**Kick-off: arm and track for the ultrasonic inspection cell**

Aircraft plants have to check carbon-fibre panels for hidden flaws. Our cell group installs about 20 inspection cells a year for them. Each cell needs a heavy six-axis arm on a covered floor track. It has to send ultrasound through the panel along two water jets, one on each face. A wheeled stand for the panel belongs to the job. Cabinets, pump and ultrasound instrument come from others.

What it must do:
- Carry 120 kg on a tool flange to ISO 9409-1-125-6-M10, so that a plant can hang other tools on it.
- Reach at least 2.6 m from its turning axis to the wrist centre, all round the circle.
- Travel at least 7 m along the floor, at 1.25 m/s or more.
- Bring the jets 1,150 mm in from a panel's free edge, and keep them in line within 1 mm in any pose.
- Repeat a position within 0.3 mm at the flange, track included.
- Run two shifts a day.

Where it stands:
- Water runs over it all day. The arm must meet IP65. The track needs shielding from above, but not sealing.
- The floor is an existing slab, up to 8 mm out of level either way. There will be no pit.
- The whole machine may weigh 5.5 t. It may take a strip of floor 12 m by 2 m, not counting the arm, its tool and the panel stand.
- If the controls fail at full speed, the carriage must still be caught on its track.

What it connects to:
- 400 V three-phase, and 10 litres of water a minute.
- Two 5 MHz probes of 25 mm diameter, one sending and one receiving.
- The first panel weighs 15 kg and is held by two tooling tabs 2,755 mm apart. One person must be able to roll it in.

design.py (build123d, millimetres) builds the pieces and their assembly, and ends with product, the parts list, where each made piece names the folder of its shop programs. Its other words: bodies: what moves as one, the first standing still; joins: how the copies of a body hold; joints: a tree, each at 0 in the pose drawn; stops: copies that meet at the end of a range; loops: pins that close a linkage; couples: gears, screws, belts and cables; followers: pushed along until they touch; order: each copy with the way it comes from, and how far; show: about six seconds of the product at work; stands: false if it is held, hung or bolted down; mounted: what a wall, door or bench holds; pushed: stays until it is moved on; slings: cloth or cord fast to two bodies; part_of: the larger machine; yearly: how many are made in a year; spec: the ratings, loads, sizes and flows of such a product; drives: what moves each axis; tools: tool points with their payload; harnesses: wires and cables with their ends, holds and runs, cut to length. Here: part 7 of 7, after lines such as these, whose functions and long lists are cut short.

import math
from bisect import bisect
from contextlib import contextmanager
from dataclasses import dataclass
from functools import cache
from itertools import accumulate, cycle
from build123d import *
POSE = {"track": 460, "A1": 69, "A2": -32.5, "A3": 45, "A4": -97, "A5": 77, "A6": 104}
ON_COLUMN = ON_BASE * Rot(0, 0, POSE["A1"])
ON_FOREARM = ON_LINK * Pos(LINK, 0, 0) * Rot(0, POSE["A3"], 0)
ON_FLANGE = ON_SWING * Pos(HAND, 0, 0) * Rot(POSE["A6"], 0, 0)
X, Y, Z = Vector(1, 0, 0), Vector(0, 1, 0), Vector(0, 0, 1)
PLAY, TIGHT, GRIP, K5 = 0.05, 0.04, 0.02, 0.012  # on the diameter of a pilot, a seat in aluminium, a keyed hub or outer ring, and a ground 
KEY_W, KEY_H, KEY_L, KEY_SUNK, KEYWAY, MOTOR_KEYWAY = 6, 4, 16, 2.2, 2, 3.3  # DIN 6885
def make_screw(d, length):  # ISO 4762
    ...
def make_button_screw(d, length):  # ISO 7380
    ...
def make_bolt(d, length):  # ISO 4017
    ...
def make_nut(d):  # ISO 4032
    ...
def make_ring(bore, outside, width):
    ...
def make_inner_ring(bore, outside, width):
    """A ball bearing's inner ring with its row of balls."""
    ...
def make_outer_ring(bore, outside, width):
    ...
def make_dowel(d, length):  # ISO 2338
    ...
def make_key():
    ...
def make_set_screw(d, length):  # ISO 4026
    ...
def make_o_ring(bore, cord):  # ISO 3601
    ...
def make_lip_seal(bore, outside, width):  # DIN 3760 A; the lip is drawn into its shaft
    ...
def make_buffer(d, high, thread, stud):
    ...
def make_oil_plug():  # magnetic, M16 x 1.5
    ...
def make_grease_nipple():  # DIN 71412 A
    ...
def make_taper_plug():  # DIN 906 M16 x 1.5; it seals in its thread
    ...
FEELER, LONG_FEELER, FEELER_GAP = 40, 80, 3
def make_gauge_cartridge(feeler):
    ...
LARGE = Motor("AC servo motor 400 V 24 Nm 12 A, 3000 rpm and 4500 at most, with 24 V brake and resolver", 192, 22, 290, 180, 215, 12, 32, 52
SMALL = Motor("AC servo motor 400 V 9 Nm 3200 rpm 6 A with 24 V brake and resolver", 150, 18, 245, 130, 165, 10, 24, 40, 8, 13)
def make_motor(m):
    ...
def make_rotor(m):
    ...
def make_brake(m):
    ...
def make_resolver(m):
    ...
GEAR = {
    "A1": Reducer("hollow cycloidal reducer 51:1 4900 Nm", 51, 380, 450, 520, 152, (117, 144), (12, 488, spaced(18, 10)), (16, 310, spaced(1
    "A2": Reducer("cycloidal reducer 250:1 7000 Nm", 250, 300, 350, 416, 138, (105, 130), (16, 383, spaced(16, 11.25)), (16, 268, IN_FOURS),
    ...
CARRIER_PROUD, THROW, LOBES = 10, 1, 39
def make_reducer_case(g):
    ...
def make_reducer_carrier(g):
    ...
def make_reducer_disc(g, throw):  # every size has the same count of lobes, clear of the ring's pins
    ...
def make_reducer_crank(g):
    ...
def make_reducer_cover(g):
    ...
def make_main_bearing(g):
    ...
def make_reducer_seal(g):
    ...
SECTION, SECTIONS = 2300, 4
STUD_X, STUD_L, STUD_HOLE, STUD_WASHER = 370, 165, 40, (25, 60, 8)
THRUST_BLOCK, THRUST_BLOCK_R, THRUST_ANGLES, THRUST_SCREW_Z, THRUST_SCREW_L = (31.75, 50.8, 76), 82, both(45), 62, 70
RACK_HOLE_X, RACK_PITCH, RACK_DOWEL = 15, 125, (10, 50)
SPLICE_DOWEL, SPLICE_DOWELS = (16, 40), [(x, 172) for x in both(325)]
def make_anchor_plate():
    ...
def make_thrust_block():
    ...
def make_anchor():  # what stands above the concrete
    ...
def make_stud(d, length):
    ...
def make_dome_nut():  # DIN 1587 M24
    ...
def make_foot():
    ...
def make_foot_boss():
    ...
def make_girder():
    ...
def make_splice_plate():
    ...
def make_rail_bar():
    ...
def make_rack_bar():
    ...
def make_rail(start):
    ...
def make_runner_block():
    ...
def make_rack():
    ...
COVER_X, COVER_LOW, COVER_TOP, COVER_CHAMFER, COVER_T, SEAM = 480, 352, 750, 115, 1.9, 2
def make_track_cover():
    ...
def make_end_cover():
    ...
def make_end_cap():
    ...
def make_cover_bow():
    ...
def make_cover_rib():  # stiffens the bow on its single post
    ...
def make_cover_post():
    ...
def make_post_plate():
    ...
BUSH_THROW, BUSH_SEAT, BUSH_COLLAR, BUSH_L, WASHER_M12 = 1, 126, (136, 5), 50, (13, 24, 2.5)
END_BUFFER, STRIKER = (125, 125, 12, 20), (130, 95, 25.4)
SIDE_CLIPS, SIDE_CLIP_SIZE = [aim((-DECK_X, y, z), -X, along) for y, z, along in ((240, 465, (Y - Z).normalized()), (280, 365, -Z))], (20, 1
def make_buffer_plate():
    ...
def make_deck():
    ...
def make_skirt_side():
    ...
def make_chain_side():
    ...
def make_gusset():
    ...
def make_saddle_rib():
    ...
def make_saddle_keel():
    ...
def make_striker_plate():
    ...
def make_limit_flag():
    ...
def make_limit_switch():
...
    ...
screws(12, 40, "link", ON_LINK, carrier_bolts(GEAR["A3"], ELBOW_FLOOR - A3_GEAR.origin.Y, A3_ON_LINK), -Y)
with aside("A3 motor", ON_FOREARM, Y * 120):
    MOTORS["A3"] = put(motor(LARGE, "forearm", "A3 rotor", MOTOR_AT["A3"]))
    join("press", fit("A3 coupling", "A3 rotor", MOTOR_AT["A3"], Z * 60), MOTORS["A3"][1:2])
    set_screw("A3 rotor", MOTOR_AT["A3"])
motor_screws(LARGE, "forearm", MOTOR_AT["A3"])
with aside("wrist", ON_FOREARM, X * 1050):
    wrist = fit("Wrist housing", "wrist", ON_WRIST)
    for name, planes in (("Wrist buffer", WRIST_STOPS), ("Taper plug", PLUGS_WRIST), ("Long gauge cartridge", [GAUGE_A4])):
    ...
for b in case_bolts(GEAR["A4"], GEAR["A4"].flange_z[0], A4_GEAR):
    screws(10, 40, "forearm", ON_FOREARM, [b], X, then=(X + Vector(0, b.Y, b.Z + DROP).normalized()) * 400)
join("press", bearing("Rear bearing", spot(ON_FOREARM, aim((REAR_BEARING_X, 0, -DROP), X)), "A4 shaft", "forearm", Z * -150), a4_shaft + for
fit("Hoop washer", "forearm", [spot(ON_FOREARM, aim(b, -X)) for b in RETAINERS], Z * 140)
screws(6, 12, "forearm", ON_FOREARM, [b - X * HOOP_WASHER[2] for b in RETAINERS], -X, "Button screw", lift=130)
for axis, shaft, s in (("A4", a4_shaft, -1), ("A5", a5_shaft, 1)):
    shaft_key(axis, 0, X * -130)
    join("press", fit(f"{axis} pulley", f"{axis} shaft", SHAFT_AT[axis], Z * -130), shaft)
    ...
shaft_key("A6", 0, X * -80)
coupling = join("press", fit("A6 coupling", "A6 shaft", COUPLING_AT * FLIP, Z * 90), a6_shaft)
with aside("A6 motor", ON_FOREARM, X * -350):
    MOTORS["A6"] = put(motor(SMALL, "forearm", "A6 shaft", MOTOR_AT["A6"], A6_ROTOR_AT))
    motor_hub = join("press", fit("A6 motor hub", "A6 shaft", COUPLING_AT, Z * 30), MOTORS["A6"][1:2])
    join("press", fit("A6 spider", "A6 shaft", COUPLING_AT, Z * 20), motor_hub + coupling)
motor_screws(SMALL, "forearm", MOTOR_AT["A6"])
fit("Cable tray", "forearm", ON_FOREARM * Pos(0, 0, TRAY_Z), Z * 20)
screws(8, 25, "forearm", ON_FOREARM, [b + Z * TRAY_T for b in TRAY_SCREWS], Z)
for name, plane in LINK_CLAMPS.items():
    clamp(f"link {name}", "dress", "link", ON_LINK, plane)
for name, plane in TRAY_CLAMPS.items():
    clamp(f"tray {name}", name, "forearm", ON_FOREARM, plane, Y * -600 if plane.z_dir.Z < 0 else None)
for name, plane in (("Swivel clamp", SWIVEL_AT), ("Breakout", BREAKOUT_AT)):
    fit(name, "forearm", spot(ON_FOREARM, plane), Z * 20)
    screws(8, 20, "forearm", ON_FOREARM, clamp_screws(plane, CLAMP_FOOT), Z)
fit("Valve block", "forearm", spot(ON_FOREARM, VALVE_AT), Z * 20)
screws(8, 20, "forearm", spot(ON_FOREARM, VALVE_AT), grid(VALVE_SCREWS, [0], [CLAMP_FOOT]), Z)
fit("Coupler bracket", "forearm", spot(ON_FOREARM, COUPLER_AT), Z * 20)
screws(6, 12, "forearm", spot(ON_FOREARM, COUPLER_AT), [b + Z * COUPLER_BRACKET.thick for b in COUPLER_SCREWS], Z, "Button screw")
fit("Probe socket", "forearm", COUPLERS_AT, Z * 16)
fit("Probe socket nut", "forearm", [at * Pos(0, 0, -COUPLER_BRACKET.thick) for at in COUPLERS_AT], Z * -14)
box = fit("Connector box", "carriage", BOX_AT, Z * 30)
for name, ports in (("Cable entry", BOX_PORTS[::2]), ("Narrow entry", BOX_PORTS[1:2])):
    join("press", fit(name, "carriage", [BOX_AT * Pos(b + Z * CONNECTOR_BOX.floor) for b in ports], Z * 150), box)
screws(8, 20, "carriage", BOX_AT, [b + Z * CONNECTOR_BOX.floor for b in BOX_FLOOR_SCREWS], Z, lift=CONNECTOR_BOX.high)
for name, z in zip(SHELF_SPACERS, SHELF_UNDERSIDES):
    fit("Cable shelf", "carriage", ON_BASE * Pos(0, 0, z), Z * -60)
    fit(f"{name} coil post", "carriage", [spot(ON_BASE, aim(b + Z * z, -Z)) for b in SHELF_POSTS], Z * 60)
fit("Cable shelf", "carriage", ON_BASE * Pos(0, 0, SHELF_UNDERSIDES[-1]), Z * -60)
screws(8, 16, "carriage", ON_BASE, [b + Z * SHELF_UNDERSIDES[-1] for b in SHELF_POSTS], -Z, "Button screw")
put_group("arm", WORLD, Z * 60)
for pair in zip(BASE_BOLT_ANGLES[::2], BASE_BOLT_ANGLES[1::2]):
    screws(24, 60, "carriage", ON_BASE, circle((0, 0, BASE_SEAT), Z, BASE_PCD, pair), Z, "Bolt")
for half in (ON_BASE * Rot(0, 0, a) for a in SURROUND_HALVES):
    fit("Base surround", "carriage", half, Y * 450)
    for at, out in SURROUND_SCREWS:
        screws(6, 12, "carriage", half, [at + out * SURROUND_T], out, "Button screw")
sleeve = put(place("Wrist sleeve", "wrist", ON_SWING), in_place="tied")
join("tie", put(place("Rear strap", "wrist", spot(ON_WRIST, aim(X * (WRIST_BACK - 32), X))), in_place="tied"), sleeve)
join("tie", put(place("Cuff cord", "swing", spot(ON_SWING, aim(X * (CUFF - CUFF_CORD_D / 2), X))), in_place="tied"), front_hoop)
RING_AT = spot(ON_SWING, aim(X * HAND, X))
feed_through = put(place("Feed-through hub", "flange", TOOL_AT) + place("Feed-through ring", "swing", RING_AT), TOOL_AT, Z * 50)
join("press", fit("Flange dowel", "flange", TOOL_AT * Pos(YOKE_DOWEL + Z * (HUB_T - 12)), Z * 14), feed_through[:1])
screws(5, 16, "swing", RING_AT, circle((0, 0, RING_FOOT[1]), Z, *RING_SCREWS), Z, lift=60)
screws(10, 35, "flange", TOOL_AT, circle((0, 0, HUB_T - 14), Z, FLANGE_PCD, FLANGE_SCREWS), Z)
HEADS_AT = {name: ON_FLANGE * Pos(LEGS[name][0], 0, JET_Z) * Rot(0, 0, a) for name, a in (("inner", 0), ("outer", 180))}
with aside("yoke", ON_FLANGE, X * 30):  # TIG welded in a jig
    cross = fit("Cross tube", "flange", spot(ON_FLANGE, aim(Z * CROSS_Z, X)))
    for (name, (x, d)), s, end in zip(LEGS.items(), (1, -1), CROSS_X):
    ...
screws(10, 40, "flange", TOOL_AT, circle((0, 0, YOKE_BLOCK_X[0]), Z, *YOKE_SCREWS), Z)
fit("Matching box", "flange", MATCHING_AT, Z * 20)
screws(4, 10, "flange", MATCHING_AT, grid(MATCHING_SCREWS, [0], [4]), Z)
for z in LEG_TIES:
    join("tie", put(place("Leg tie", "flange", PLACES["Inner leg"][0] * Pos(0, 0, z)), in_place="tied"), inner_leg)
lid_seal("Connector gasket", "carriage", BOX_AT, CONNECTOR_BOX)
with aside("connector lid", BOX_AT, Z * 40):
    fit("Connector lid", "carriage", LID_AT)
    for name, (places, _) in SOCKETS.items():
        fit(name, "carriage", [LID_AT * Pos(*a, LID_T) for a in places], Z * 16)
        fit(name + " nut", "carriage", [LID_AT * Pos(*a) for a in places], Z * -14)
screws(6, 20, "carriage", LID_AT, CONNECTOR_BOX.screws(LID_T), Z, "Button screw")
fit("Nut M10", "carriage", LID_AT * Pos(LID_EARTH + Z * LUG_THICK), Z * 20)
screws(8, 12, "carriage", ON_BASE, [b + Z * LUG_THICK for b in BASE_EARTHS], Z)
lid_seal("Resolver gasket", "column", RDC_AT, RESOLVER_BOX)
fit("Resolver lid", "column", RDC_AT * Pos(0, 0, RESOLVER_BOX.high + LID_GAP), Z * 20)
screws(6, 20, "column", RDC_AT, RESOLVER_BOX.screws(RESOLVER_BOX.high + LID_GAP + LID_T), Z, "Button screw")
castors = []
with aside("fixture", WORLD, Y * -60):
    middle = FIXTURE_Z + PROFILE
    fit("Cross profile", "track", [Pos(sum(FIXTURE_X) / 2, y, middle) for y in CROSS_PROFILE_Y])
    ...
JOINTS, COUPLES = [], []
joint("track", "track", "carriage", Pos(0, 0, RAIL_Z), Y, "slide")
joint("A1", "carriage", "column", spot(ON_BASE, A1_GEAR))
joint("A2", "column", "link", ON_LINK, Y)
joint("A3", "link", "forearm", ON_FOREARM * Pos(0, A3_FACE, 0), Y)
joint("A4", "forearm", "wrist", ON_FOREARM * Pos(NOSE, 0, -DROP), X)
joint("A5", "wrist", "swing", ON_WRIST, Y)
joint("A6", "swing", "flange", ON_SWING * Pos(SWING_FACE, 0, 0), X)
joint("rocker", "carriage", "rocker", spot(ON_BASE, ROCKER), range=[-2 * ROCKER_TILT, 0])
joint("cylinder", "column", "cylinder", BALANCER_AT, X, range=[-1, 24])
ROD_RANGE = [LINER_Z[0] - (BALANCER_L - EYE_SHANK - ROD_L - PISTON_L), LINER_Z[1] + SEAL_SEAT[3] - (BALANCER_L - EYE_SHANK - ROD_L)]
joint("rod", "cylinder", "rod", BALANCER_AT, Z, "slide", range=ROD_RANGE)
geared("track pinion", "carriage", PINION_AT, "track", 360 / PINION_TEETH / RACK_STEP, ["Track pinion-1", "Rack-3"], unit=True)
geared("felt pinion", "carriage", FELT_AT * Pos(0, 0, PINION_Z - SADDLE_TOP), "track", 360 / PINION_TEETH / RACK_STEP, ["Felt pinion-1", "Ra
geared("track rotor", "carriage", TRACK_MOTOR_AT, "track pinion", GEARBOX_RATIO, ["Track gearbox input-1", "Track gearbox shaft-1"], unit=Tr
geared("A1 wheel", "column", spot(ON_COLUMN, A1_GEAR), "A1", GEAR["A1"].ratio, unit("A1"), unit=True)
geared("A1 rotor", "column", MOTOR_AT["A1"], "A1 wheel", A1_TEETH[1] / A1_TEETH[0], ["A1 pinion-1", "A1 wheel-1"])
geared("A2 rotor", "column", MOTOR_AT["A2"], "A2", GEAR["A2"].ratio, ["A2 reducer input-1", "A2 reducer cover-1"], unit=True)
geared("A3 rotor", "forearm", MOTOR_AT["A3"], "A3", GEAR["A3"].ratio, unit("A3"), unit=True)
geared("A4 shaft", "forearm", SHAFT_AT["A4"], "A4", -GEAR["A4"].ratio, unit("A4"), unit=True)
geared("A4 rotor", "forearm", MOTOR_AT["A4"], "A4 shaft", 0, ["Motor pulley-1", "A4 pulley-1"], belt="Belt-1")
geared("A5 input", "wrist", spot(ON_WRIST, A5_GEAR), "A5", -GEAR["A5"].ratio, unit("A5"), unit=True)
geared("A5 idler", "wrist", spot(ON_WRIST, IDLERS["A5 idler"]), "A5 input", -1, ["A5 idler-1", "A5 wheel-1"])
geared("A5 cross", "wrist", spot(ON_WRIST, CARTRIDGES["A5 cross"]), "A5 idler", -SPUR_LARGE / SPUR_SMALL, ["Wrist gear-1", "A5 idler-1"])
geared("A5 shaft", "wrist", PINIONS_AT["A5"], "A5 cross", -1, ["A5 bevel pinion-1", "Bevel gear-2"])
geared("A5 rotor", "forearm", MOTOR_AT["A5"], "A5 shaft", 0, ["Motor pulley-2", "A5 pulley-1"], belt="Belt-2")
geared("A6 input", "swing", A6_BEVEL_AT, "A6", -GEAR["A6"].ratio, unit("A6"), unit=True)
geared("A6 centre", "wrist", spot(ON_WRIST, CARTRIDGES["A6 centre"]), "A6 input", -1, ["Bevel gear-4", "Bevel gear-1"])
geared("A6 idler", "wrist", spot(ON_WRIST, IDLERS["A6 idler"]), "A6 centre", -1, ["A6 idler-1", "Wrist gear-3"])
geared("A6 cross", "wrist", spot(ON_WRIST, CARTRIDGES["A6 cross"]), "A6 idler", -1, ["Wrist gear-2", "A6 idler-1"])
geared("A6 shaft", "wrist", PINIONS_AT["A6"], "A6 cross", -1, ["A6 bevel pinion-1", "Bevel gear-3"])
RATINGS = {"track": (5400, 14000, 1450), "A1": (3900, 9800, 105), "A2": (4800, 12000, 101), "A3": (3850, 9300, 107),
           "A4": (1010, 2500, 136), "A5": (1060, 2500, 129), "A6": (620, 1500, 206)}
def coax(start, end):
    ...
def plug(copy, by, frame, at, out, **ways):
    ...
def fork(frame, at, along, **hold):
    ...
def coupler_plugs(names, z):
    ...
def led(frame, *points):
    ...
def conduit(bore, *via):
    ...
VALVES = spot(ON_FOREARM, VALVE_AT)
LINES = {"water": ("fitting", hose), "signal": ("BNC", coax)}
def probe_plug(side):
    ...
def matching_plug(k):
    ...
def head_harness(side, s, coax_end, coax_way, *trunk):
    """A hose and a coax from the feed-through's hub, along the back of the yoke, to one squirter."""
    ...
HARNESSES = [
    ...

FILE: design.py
    {"name": "Wrist",
     "ends": {**{f"{side} water": plug("Valve block-1", "fitting", VALVES, (x, 36, 28), Y) | {"keyed": "coloured boots"} for side, x in zip(LEGS, (-76, -52))},
              **coupler_plugs(("inner signal", "outer signal"), -14),
              "ring": plug("Feed-through ring-1", "lead", spot(RING_AT, RING_ELBOW), (0, 0, RING_SPOUT), Z)},
     "holds": {"swivel": fork(spot(ON_FOREARM, SWIVEL_AT, SWIVEL), (0, 0, 0), Z, by="Swivel clamp-1")},
     "runs": [*([name, mm, "swivel"] for name, mm in zip(HUB_PORTS, (220, 160, 235, 180))),
              conduit(25, "swivel", 1890, *led(ON_FOREARM, (680, 280, 410), (1000, 380, 200), (1100, 260, -170), (1170, 0, -265)), "ring")],
     "cables": [LINES[name.split()[1]][1](name, "ring") for name in HUB_PORTS]},
    head_harness("inner", 1, matching_plug(1), (430, (-50, 80, 150), (-95, 0, 85), (-65, -70, 80)), "inner middle", 382, "inner foot"),
    {"name": "Probe lead", "ends": {"box": matching_plug(0), "probe": probe_plug("inner")},
     "runs": [["box", 305, *led(HEADS_AT["inner"], (0, -98, 45), (-70, -72, 5), (-85, -25, 0)), "probe"]], "cables": [coax("box", "probe")]},
    head_harness("outer", -1, probe_plug("outer"), (390, (-20, -98, 100), (-75, -72, 35), (-85, -25, 5)),
                 "inner top", 465, "cross", 460, "outer top", 502, "outer middle", 482, "outer foot"),
]


SCAN = [(-580, 0, -1.5, 0, 5, 3, -2.5, 0.5), (-1640, 1, -0.5, 0, 0.5, -3, -0.5, 0.9), (-1450, -1, -12.5, 10, 3.5, -5, -3.5, 0.4),
        (-340, -2.5, -15, 10, 8.5, 3, -7, 0.9), (190, -8.5, -37, 25, 7, 0, -13.5, 0.7), (-3850, -79.5, -53, 45, 5.5, -8, -9, 3)]


def copies(name, piece):
    return [at * piece for at in PLACES[name]]


if __name__ == "__main__":
    assembly = Compound(children=[
        *copies("Girder", make_girder()),  # Girder
        *copies("Splice plate", make_splice_plate()),  # Splice plate
        *copies("Rack bar", make_rack_bar()),  # Rack bar
        *copies("Rail bar", make_rail_bar()),  # Rail bar
        *copies("Limit flag", make_limit_flag()),  # Limit flag
        *copies("Foot", make_foot()),  # Foot
        *copies("Foot boss", make_foot_boss()),  # Foot boss
        *copies("Cover post", make_cover_post()),  # Cover post
        *copies("Cover rib", make_cover_rib()),  # Cover rib
        *copies("Cover bow", make_cover_bow()),  # Cover bow
        *copies("Bolt M20x70", make_bolt(20, 70)),  # Bolt M20x70
        *copies("Nut M20", make_nut(20)),  # Nut M20
        *copies("Levelling stud", make_stud(24, STUD_L)),  # Levelling stud
        *copies("Nut M24", make_nut(24)),  # Nut M24
        *copies("Anchor plate", make_anchor_plate()),  # Anchor plate
        *copies("Thrust block", make_thrust_block()),  # Thrust block
        *copies("Dome nut", make_dome_nut()),  # Dome nut
        *copies("Stud washer", make_ring(*STUD_WASHER)),  # Stud washer
        *copies("Nut M12", make_nut(12)),  # Nut M12
        *copies("Bolt M12x70", make_bolt(12, THRUST_SCREW_L)),  # Bolt M12x70
        *copies("Anchor", make_anchor()),  # Anchor
        *copies("Screw M8x12", make_screw(8, 12)),  # Screw M8x12
        *copies("Rack", make_rack()),  # Rack
        *copies("Screw M10x45", make_screw(10, 45)),  # Screw M10x45
        *copies("Rail", make_rail(-SECTION / 2)),  # Rail
        *copies("End rail", make_rail(0)),  # End rail
        *copies("Rack dowel", make_dowel(*RACK_DOWEL)),  # Rack dowel
        *copies("Splice dowel", make_dowel(*SPLICE_DOWEL)),  # Splice dowel
        *copies("Post plate", make_post_plate()),  # Post plate
        *copies("Track cover", make_track_cover()),  # Track cover
        *copies("Button screw M6x10", make_button_screw(6, 10)),  # Button screw M6x10
        *copies("Deck", make_deck()),  # Deck
        *copies("Base pad", make_base_pad()),  # Base pad
        *copies("Skirt side", make_skirt_side()),  # Skirt side
        *copies("Gusset", make_gusset()),  # Gusset
        *copies("Saddle", make_saddle()),  # Saddle
        *copies("Chain side", make_chain_side()),  # Chain side
        *copies("Drive saddle", make_drive_saddle()),  # Drive saddle
        *copies("Saddle rib", make_saddle_rib()),  # Saddle rib
        *copies("Saddle keel", make_saddle_keel()),  # Saddle keel
        *copies("Striker plate", make_striker_plate()),  # Striker plate
        *copies("Base pin", make_dowel(12, 30)),  # Base pin
        *copies("Runner block", make_runner_block()),  # Runner block
        *copies("Screw M12x50", make_screw(12, 50)),  # Screw M12x50
        *copies("Limit switch", make_limit_switch()),  # Limit switch
        *copies("Switch nut", make_switch_nut()),  # Switch nut
        *copies("Track gearbox", make_track_gearbox()),  # Track gearbox
        *copies("Track gearbox shaft", make_track_gearbox_shaft()),  # Track gearbox shaft
        *copies("Track gearbox input", make_track_gearbox_input()),  # Track gearbox input
        *copies("Large motor", make_motor(LARGE)),  # Large motor
        *copies("Large brake", make_brake(LARGE)),  # Large brake

        *copies("Large resolver", make_resolver(LARGE)),  # Large resolver
        *copies("Large rotor", make_rotor(LARGE)),  # Large rotor
        *copies("Screw M12x30", make_screw(12, 30)),  # Screw M12x30
        *copies("Track pinion", make_track_pinion()),  # Track pinion
        *copies("Eccentric bush", make_eccentric_bush()),  # Eccentric bush
        *copies("Washer M12", make_ring(*WASHER_M12)),  # Washer M12
        *copies("Felt pinion", make_felt_pinion()),  # Felt pinion
        *copies("Felt axle", make_felt_axle()),  # Felt axle
        *copies("Lubricator", make_lubricator()),  # Lubricator
        *copies("Grease nipple", make_grease_nipple()),  # Grease nipple
        *copies("Pinion washer", make_pinion_washer()),  # Pinion washer
        *copies("Buffer plate", make_buffer_plate()),  # Buffer plate
        *copies("End buffer", make_buffer(*END_BUFFER)),  # End buffer
        *copies("End cover", make_end_cover()),  # End cover
        *copies("End cap", make_end_cap()),  # End cap
        *copies("Skirt", make_skirt()),  # Skirt
        *copies("Button screw M10x20", make_button_screw(10, 20)),  # Button screw M10x20
        *copies("Chain trough", make_chain_trough()),  # Chain trough
        *copies("Floor screw", make_floor_screw(COVER_T)),  # Floor screw
        *copies("Glide tray", make_glide_tray()),  # Glide tray
        *copies("Glide ramp", make_glide_ramp()),  # Glide ramp
        *copies("Glide bar", make_glide_bar()),  # Glide bar
        *copies("Chain stand", make_chain_stand()),  # Chain stand
        *copies("Bolt M8x50", make_bolt(8, STAND_BOLT_L)),  # Bolt M8x50
        *copies("Stand screw", make_floor_screw(CHAIN_STAND.thick)),  # Stand screw
        *copies("Side clip", make_cable_clip(*SIDE_CLIP_SIZE)),  # Side clip
        *copies("Chain anchor", make_chain_anchor()),  # Chain anchor
        *copies("Energy chain fixed part", make_energy_chain("fixed")),  # Energy chain fixed part
        *copies("Energy chain moving part", make_energy_chain("moving")),  # Energy chain moving part
        *copies("Chain bracket", make_chain_bracket()),  # Chain bracket
        *copies("Screw M8x25", make_screw(8, 25)),  # Screw M8x25
        *copies("Screw M8x20", make_screw(8, 20)),  # Screw M8x20
        *copies("Screw M10x25", make_screw(10, 25)),  # Screw M10x25
        *copies("Column", make_column()),  # Column
        *copies("Cable tube", make_cable_tube()),  # Cable tube
        *copies("A1 reducer case", make_reducer_case(GEAR["A1"])),  # A1 reducer case
        *copies("A1 reducer carrier", make_reducer_carrier(GEAR["A1"])),  # A1 reducer carrier
        *copies("A1 reducer input", make_a1_input()),  # A1 reducer input
        *copies("A1 reducer main bearing", make_main_bearing(GEAR["A1"])),  # A1 reducer main bearing
        *copies("A1 reducer seal", make_reducer_seal(GEAR["A1"])),  # A1 reducer seal
        *copies("A1 reducer first disc", make_reducer_disc(GEAR["A1"], THROW)),  # A1 reducer first disc
        *copies("A1 reducer second disc", make_reducer_disc(GEAR["A1"], -THROW)),  # A1 reducer second disc
        *copies("A1 reducer crank", make_reducer_crank(GEAR["A1"])),  # A1 reducer crank
        *copies("A1 wheel", make_a1_wheel()),  # A1 wheel
        *copies("Screw M6x25", make_screw(6, 25)),  # Screw M6x25
        *copies("Screw M12x45", make_screw(12, 45)),  # Screw M12x45
        *copies("Base", make_base()),  # Base
        *copies("Tube seal", make_lip_seal(TUBE_D, 140, 12)),  # Tube seal
        *copies("Base surround", make_base_surround()),  # Base surround
        *copies("Button screw M6x12", make_button_screw(6, 12)),  # Button screw M6x12
        *copies("Button screw M6x20", make_button_screw(6, 20)),  # Button screw M6x20
        *copies("Screw M16x50", make_screw(16, 50)),  # Screw M16x50
        *copies("Bolt M24x60", make_bolt(24, 60)),  # Bolt M24x60
        *copies("A1 pinion", make_a1_pinion()),  # A1 pinion
        *copies("Set screw", make_set_screw(6, 10)),  # Set screw
        *copies("Stop buffer", make_buffer(*STOP_BUFFER)),  # Stop buffer
        *copies("Oil plug", make_oil_plug()),  # Oil plug
        *copies("Taper plug", make_taper_plug()),  # Taper plug
        *copies("Gauge cartridge", make_gauge_cartridge(FEELER)),  # Gauge cartridge
        *copies("Long gauge cartridge", make_gauge_cartridge(LONG_FEELER)),  # Long gauge cartridge
        *copies("Gauge post", make_gauge_post()),  # Gauge post
        *copies("Stop rocker", make_stop_rocker()),  # Stop rocker
        *copies("Rocker cheek", make_rocker_cheek()),  # Rocker cheek
        *copies("Rocker pin", make_dowel(*ROCKER_PIN)),  # Rocker pin
        *copies("Screw M12x80", make_screw(12, 80)),  # Screw M12x80
        *copies("Cable gland", make_cable_gland(7)),  # Cable gland
        *copies("Narrow gland", make_cable_gland(5.5)),  # Narrow gland
        *copies("Cable clip", make_cable_clip(*FLOOR_CLIP_SIZE)),  # Cable clip
        *copies("Power clip", make_cable_clip(*POWER_CLIP_SIZE)),  # Power clip
        *copies("Tube bush", make_tube_bush()),  # Tube bush
        *copies("Shelf post", make_shelf_post(SHELF_POST)),  # Shelf post
        *copies("Shoulder coil post", make_shelf_post(SHELF_SPACERS["Shoulder"])),  # Shoulder coil post
        *copies("Arm coil post", make_shelf_post(SHELF_SPACERS["Arm"])),  # Arm coil post
        *copies("Cable shelf", make_cable_shelf()),  # Cable shelf
        *copies("Link arm", make_link_arm()),  # Link arm
        *copies("Conduit holder", make_conduit_holder()),  # Conduit holder
        *copies("A2 reducer case", make_reducer_case(GEAR["A2"])),  # A2 reducer case
        *copies("A2 reducer carrier", make_reducer_carrier(GEAR["A2"])),  # A2 reducer carrier
        *copies("A2 reducer input", make_a2_input()),  # A2 reducer input
        *copies("A2 reducer main bearing", make_main_bearing(GEAR["A2"])),  # A2 reducer main bearing
        *copies("A2 reducer seal", make_reducer_seal(GEAR["A2"])),  # A2 reducer seal
        *copies("A2 reducer first disc", make_reducer_disc(GEAR["A2"], THROW)),  # A2 reducer first disc
        *copies("A2 reducer second disc", make_reducer_disc(GEAR["A2"], -THROW)),  # A2 reducer second disc
        *copies("A2 reducer cover", make_reducer_cover(GEAR["A2"])),  # A2 reducer cover
        *copies("A2 reducer crank", make_reducer_crank(GEAR["A2"])),  # A2 reducer crank
        *copies("Main clamp", make_conduit_clamp(CLAMP_BORES["main"])),  # Main clamp
        *copies("Dress clamp", make_conduit_clamp(CLAMP_BORES["dress"])),  # Dress clamp
        *copies("Resolver box", make_resolver_box()),  # Resolver box
        *copies("Narrow entry", make_grommet(ENTRY_D, NARROW_BORE, 6)),  # Narrow entry
        *copies("Standoff", make_standoff()),  # Standoff
        *copies("Resolver board", make_resolver_board()),  # Resolver board
        *copies("Screw M3x6", make_screw(3, 6)),  # Screw M3x6
        *copies("Balancer head", make_balancer_head()),  # Balancer head
        *copies("Rod gland", make_rod_gland()),  # Rod gland
        *copies("Accumulator", make_accumulator()),  # Accumulator
        *copies("Liner O-ring", make_o_ring(*LINER_SEAL)),  # Liner O-ring
        *copies("Liner", make_liner()),  # Liner
        *copies("Piston rod", make_piston_rod()),  # Piston rod
        *copies("Rod O-ring", make_o_ring(*ROD_SEAL)),  # Rod O-ring
        *copies("Piston", make_piston()),  # Piston
        *copies("Screw M20x50", make_screw(20, 50)),  # Screw M20x50
        *copies("Piston seal", make_ring(PISTON_GROOVE[0] - 1.5, LINER_BORE + 1, 11.8)),  # Piston seal
        *copies("Rod eye", make_rod_eye()),  # Rod eye
        *copies("Balancer housing", make_balancer_housing()),  # Balancer housing
        *copies("Balancer cap", make_balancer_cap()),  # Balancer cap
        *copies("Screw M16x280", make_screw(16, 280)),  # Screw M16x280
        *copies("Trunnion bush", make_trunnion_bush()),  # Trunnion bush
        *copies("Balancer hood", make_balancer_hood()),  # Balancer hood
        *copies("Upper hood", make_upper_hood()),  # Upper hood
        *copies("Jack screw", make_set_screw(8, 12)),  # Jack screw
        *copies("Fill coupling", make_fill_coupling()),  # Fill coupling
        *copies("Pressure gauge", make_pressure_gauge()),  # Pressure gauge
        *copies("Safety valve", make_safety_valve()),  # Safety valve
        *copies("Trunnion pin", make_trunnion_pin()),  # Trunnion pin
        *copies("Button screw M6x16", make_button_screw(6, 16)),  # Button screw M6x16
        *copies("Rod pin", make_rod_pin()),  # Rod pin
        *copies("Forearm", make_forearm()),  # Forearm
        *copies("A3 shaft seal", make_lip_seal(40, 62, 7)),  # A3 shaft seal
        *copies("A4 shaft seal", make_lip_seal(*A4_SEAL)),  # A4 shaft seal
        *copies("Elbow stop", make_elbow_stop()),  # Elbow stop
        *copies("Elbow buffer", make_buffer(*ELBOW_BUFFER)),  # Elbow buffer
        *copies("Screw M16x60", make_screw(16, 60)),  # Screw M16x60
        *copies("A3 reducer case", make_reducer_case(GEAR["A3"])),  # A3 reducer case
        *copies("A3 reducer carrier", make_reducer_carrier(GEAR["A3"])),  # A3 reducer carrier
        *copies("A3 reducer input", make_a3_input()),  # A3 reducer input
        *copies("A3 reducer main bearing", make_main_bearing(GEAR["A3"])),  # A3 reducer main bearing
        *copies("A3 reducer seal", make_reducer_seal(GEAR["A3"])),  # A3 reducer seal
        *copies("A3 reducer first disc", make_reducer_disc(GEAR["A3"], THROW)),  # A3 reducer first disc
        *copies("A3 reducer second disc", make_reducer_disc(GEAR["A3"], -THROW)),  # A3 reducer second disc
        *copies("A3 reducer crank", make_reducer_crank(GEAR["A3"])),  # A3 reducer crank
        *copies("Screw M12x40", make_screw(12, 40)),  # Screw M12x40
        *copies("A3 coupling", make_a3_coupling()),  # A3 coupling
        *copies("Rear bearing inner ring", make_inner_ring(*REAR_BEARING)),  # Rear bearing inner ring
        *copies("Rear bearing outer ring", make_outer_ring(*REAR_BEARING)),  # Rear bearing outer ring
        *copies("Wrist housing", make_wrist_housing()),  # Wrist housing
        *copies("Swing housing", make_swing_housing()),  # Swing housing
        *copies("Swing seal", make_lip_seal(*SWING_SEAL)),  # Swing seal
        *copies("Wrist buffer", make_buffer(*WRIST_BUFFER)),  # Wrist buffer
        *copies("Washer M8", make_ring(*WASHER_M8)),  # Washer M8
        *copies("Screw M8x35", make_screw(8, 35)),  # Screw M8x35
        *copies("Screw M8x40", make_screw(8, 40)),  # Screw M8x40
        *copies("A6 reducer case", make_reducer_case(GEAR["A6"])),  # A6 reducer case
        *copies("A6 reducer carrier", make_reducer_carrier(GEAR["A6"])),  # A6 reducer carrier
        *copies("A6 reducer input", make_a6_input()),  # A6 reducer input
        *copies("A6 reducer main bearing", make_main_bearing(GEAR["A6"])),  # A6 reducer main bearing
        *copies("A6 reducer seal", make_reducer_seal(GEAR["A6"])),  # A6 reducer seal
        *copies("A6 reducer first disc", make_reducer_disc(GEAR["A6"], THROW)),  # A6 reducer first disc
        *copies("A6 reducer second disc", make_reducer_disc(GEAR["A6"], -THROW)),  # A6 reducer second disc
        *copies("Key", make_key()),  # Key
        *copies("Bevel gear", make_bevel_gear(BEARING[0])),  # Bevel gear
        *copies("Screw M8x30", make_screw(8, 30)),  # Screw M8x30
        *copies("Front hoop", make_front_hoop()),  # Front hoop
        *copies("Tool flange", make_tool_flange()),  # Tool flange
        *copies("Flange cap", make_sealing_cap(*FLANGE_CAP)),  # Flange cap
        *copies("Flange O-ring", make_o_ring(*FLANGE_SEAL)),  # Flange O-ring
        *copies("Screw M8x16", make_screw(8, 16)),  # Screw M8x16
        *copies("Flange dowel", make_dowel(10, 24)),  # Flange dowel
        *copies("Swing bearing inner ring", make_inner_ring(*SWING_BEARING)),  # Swing bearing inner ring
        *copies("Swing bearing outer ring", make_outer_ring(*SWING_BEARING)),  # Swing bearing outer ring
        *copies("Keeper ring", make_keeper_ring()),  # Keeper ring
        *copies("A5 reducer case", make_reducer_case(GEAR["A5"])),  # A5 reducer case
        *copies("A5 reducer carrier", make_reducer_carrier(GEAR["A5"])),  # A5 reducer carrier
        *copies("A5 reducer input", make_a5_input()),  # A5 reducer input
        *copies("A5 reducer main bearing", make_main_bearing(GEAR["A5"])),  # A5 reducer main bearing
        *copies("A5 reducer seal", make_reducer_seal(GEAR["A5"])),  # A5 reducer seal
        *copies("A5 reducer first disc", make_reducer_disc(GEAR["A5"], THROW)),  # A5 reducer first disc
        *copies("A5 reducer second disc", make_reducer_disc(GEAR["A5"], -THROW)),  # A5 reducer second disc
        *copies("Screw M10x90", make_screw(10, 90)),  # Screw M10x90
        *copies("A5 shaft", make_a5_shaft()),  # A5 shaft
        *copies("A5 needle bearing", make_ring(SHAFTS["A6"][0] + PLAY, SHAFTS["A5"][1] + GRIP, NEEDLE_L)),  # A5 needle bearing
        *copies("Front bearing inner ring", make_inner_ring(*FRONT_BEARING)),  # Front bearing inner ring
        *copies("Front bearing outer ring", make_outer_ring(*FRONT_BEARING)),  # Front bearing outer ring
        *copies("A5 bevel pinion", make_bevel_gear(SHAFTS["A5"][0] - GRIP)),  # A5 bevel pinion
        *copies("A6 shaft", make_a6_shaft()),  # A6 shaft
        *copies("A6 bevel pinion", make_bevel_gear(SHAFTS["A6"][0] - GRIP)),  # A6 bevel pinion
        *copies("Bearing shim", make_bearing_shim()),  # Bearing shim
        *copies("Cartridge", make_cartridge()),  # Cartridge
        *copies("Bearing inner ring", make_inner_ring(*BEARING)),  # Bearing inner ring
        *copies("Bearing outer ring", make_outer_ring(*BEARING)),  # Bearing outer ring
        *copies("Cross shaft", make_cross_shaft()),  # Cross shaft
        *copies("Screw M6x20", make_screw(6, 20)),  # Screw M6x20
        *copies("Wrist gear", make_wrist_gear()),  # Wrist gear
        *copies("End washer", make_ring(*END_WASHER)),  # End washer
        *copies("Button screw M8x16", make_button_screw(8, 16)),  # Button screw M8x16
        *copies("A5 wheel", make_a5_wheel()),  # A5 wheel
        *copies("A5 idler", make_a5_idler()),  # A5 idler
        *copies("Idler pin", make_idler_pin()),  # Idler pin
        *copies("Idler spacer", make_idler_spacer()),  # Idler spacer
        *copies("A6 idler", make_a6_idler()),  # A6 idler
        *copies("Wrist cover", make_wrist_cover()),  # Wrist cover
        *copies("Rear hoop", make_rear_hoop()),  # Rear hoop
        *copies("Hoop washer", make_ring(*HOOP_WASHER)),  # Hoop washer
        *copies("A4 reducer case", make_reducer_case(GEAR["A4"])),  # A4 reducer case
        *copies("A4 reducer carrier", make_reducer_carrier(GEAR["A4"])),  # A4 reducer carrier
        *copies("A4 reducer input", make_a4_input()),  # A4 reducer input
        *copies("A4 reducer main bearing", make_main_bearing(GEAR["A4"])),  # A4 reducer main bearing
        *copies("A4 reducer seal", make_reducer_seal(GEAR["A4"])),  # A4 reducer seal
        *copies("A4 reducer first disc", make_reducer_disc(GEAR["A4"], THROW)),  # A4 reducer first disc
        *copies("A4 reducer second disc", make_reducer_disc(GEAR["A4"], -THROW)),  # A4 reducer second disc
        *copies("Screw M10x110", make_screw(10, 110)),  # Screw M10x110
        *copies("A4 shaft", make_a4_shaft()),  # A4 shaft
        *copies("A4 needle bearing", make_ring(SHAFTS["A5"][0] + PLAY, SHAFTS["A4"][1] + GRIP, NEEDLE_L)),  # A4 needle bearing
        *copies("Screw M10x40", make_screw(10, 40)),  # Screw M10x40
        *copies("A4 pulley", make_pulley(SHAFTS["A4"][0] - GRIP, 0, PULLEY_W, nose=PULLEY_NOSE)),  # A4 pulley
        *copies("Small motor", make_motor(SMALL)),  # Small motor
        *copies("Small brake", make_brake(SMALL)),  # Small brake
        *copies("Small resolver", make_resolver(SMALL)),  # Small resolver
        *copies("Small rotor", make_rotor(SMALL)),  # Small rotor
        *copies("Motor pulley", make_motor_pulley()),  # Motor pulley
        *copies("Pulley carrier", make_pulley_carrier()),  # Pulley carrier
        *copies("Pulley bearing inner ring", make_inner_ring(*PULLEY_BEARING)),  # Pulley bearing inner ring
        *copies("Pulley bearing outer ring", make_outer_ring(*PULLEY_BEARING)),  # Pulley bearing outer ring
        *copies("Belt", make_belt()),  # Belt
        *copies("Screw M10x30", make_screw(10, 30)),  # Screw M10x30
        *copies("A5 pulley", make_pulley(SHAFTS["A5"][0] - GRIP, 0, PULLEY_W)),  # A5 pulley
        *copies("A6 coupling", make_coupling_hub(SHAFTS["A6"][0] - GRIP, 45)),  # A6 coupling
        *copies("A6 motor hub", make_coupling_hub(SMALL.shaft - GRIP, 0, (SMALL.key, MOTOR_KEYWAY))),  # A6 motor hub
        *copies("A6 spider", make_coupling_spider()),  # A6 spider
        *copies("Seal sleeve", make_seal_sleeve()),  # Seal sleeve
        *copies("Bearing cup", make_bearing_cup()),  # Bearing cup
        *copies("Pinion bearing inner ring", make_inner_ring(*PINION_BEARING)),  # Pinion bearing inner ring
        *copies("Pinion bearing outer ring", make_outer_ring(*PINION_BEARING)),  # Pinion bearing outer ring
        *copies("Pinion shim", make_ring(*PINION_SHIM)),  # Pinion shim
        *copies("Cable tray", make_cable_tray()),  # Cable tray
        *copies("Swivel clamp", make_swivel_clamp()),  # Swivel clamp
        *copies("Breakout", make_breakout(CLAMP_BORES["main"])),  # Breakout
        *copies("Valve block", make_valve_block()),  # Valve block
        *copies("Coupler bracket", make_coupler_bracket()),  # Coupler bracket
        *copies("Wrist sleeve", make_wrist_sleeve()),  # Wrist sleeve
        *copies("Rear strap", make_ring(2 * (REAR_HOOP_R + CLOTH), 2 * (REAR_HOOP_R + CLOTH + 2), 50)),  # Rear strap
        *copies("Cuff cord", make_cuff_cord()),  # Cuff cord
        *copies("Feed-through hub", make_feed_through_hub()),  # Feed-through hub
        *copies("Feed-through ring", make_feed_through_ring()),  # Feed-through ring
        *copies("Screw M5x16", make_screw(5, 16)),  # Screw M5x16
        *copies("Screw M10x35", make_screw(10, 35)),  # Screw M10x35
        *copies("Cross tube", make_cross_tube()),  # Cross tube
        *copies("Inner leg", make_inner_leg()),  # Inner leg
        *copies("Inner brace", make_inner_brace()),  # Inner brace
        *copies("Tube cap", make_tube_cap()),  # Tube cap
        *copies("Lifting eye", make_lifting_eye()),  # Lifting eye
        *copies("Yoke block", make_yoke_block()),  # Yoke block
        *copies("Block cap", make_block_cap()),  # Block cap
        *copies("Yoke plate", make_yoke_plate()),  # Yoke plate
        *copies("Sole plate", make_sole_plate()),  # Sole plate
        *copies("Sole gusset", make_sole_gusset()),  # Sole gusset
        *copies("Outer leg", make_outer_leg()),  # Outer leg
        *copies("Outer brace", make_outer_brace()),  # Outer brace
        *copies("Nozzle body", make_nozzle_body()),  # Nozzle body
        *copies("Head stud", make_stud(8, HEAD_STUD_L)),  # Head stud
        *copies("Clamp washer", make_ring(*CLAMP_WASHER)),  # Clamp washer
        *copies("Probe O-ring", make_o_ring(*PROBE_SEAL)),  # Probe O-ring
        *copies("Probe", make_probe()),  # Probe
        *copies("Flow straightener", make_flow_straightener()),  # Flow straightener
        *copies("Nozzle O-ring", make_o_ring(*NOZZLE_SEAL)),  # Nozzle O-ring
        *copies("Hose fitting", make_hose_fitting()),  # Hose fitting
        *copies("Nozzle", make_nozzle()),  # Nozzle
        *copies("Screw M5x20", make_screw(5, 20)),  # Screw M5x20
        *copies("Matching box", make_matching_box()),  # Matching box
        *copies("Screw M4x10", make_screw(4, 10)),  # Screw M4x10
        *copies("Leg tie", make_ring(*LEG_TIE)),  # Leg tie
        *copies("Connector box", make_connector_box()),  # Connector box
        *copies("Cable entry", make_grommet(ENTRY_D, ENTRY_BORE, 6)),  # Cable entry
        *copies("Connector gasket", make_connector_gasket()),  # Connector gasket
        *copies("Lid washer", make_ring(6.4, 12, LID_GAP)),  # Lid washer
        *copies("Connector lid", make_connector_lid()),  # Connector lid
        *copies("Motor socket", make_socket(SOCKETS["Motor socket"][1])),  # Motor socket
        *copies("Motor socket nut", make_socket_nut(SOCKETS["Motor socket"][1])),  # Motor socket nut
        *copies("Shoulder socket", make_socket(SOCKETS["Shoulder socket"][1])),  # Shoulder socket
        *copies("Shoulder socket nut", make_socket_nut(SOCKETS["Shoulder socket"][1])),  # Shoulder socket nut
        *copies("Data socket", make_socket(SOCKETS["Data socket"][1])),  # Data socket
        *copies("Data socket nut", make_socket_nut(SOCKETS["Data socket"][1])),  # Data socket nut
        *copies("Water union", make_wall_fitting()),  # Water union
        *copies("Drain cock", make_wall_fitting(cock=True)),  # Drain cock
        *copies("Probe socket", make_socket(SOCKETS["Probe socket"][1])),  # Probe socket
        *copies("Probe socket nut", make_socket_nut(SOCKETS["Probe socket"][1])),  # Probe socket nut
        *copies("Earth stud", make_socket(SOCKETS["Earth stud"][1])),  # Earth stud
        *copies("Earth stud nut", make_socket_nut(SOCKETS["Earth stud"][1])),  # Earth stud nut
        *copies("Nut M10", make_nut(10)),  # Nut M10
        *copies("Resolver gasket", make_resolver_gasket()),  # Resolver gasket
        *copies("Resolver lid", make_resolver_lid()),  # Resolver lid
        *copies("Cross profile", make_cross_profile()),  # Cross profile
        *copies("Slot nut", make_slot_nut()),  # Slot nut
        *copies("Upright", make_upright()),  # Upright
        *copies("Post block", make_post_block()),  # Post block
        *copies("Screw M8x50", make_screw(8, 50)),  # Screw M8x50
        *copies("Long profile", make_long_profile()),  # Long profile
        *copies("Screw M12x70", make_screw(12, 70)),  # Screw M12x70
        *copies("Castor", make_castor()),  # Castor
        *copies("Angle bracket", make_angle_bracket()),  # Angle bracket
        *copies("Clamping lever", make_clamping_lever()),  # Clamping lever
        *copies("Panel", make_panel()),  # Panel
        *copies("Screw M8x55", make_screw(8, 55)),  # Screw M8x55
        *copies("Nut M8", make_nut(8)),  # Nut M8
    ])

product = {
    "name": "Six-axis heavy arm on a covered floor track, with ultrasonic yoke",
    "yearly": 20,
    "pieces": {name: PIECES[name] for name in PLACES},
    "bodies": BODIES,
    "joins": JOINS,
    "joints": JOINTS,
    "couples": COUPLES,
    "loops": [{"between": ["rod", "link"], "at": point(ON_COLUMN, ROD_PIN_AT), "axis": way(ON_COLUMN, Y)}],
    "stops": [{"joint": "rod", "at": at, "between": ["Piston-1", f"Balancer {end}-1"]} for at, end in zip(ROD_RANGE, ("cap", "head"))]
    + [{"joint": "rocker", "at": at, "between": ["Stop rocker-1", f"Stop buffer-{k}"]} for k, at in enumerate((0, -2 * ROCKER_TILT), 1)],
    "followers": [{"joint": "rocker", "between": ["Stop rocker-1", "Column-1"], "pushed": True}],
    "slings": [["Wrist sleeve-1", "wrist", "swing"]],
    # The A6 motor turns with A5 as well as with A4
    "drives": [{"joint": a, "by": MOTORS[a][:2], "rated": rated, "peak": peak, "speed": speed, "brake": True, **({"with": "A4"} if a in ("A5", "A6") else {})}
               for a, (rated, peak, speed) in RATINGS.items()],
    "tools": [{"on": "Tool flange-1", "at": tuple(ON_FLANGE.position), "payload_kg": 120}],
    "harnesses": HARNESSES,
    "order": ORDER,
    "show": [{"move": dict(zip(POSE, stand)), "seconds": seconds} for *stand, seconds in SCAN],
    "stands": False,
    "part_of": "ultrasonic inspection cell",
    # The castors only stand on the floor, braked
    "mounted": plates + troughs + chain_stands + castors,
    # An estimate: arm 1,100 kg, carriage 550, beam 250 a metre, covers and chain 400, yoke 50, fixture and panel 90
    # IP 65 is the arm's motors, gear rooms and boxes; the track is only covered
    "spec": {"grams": 4490000, "volts": 400, "ip": 65, "mates": [["Tool flange-1", "PCD 125"]]},
}
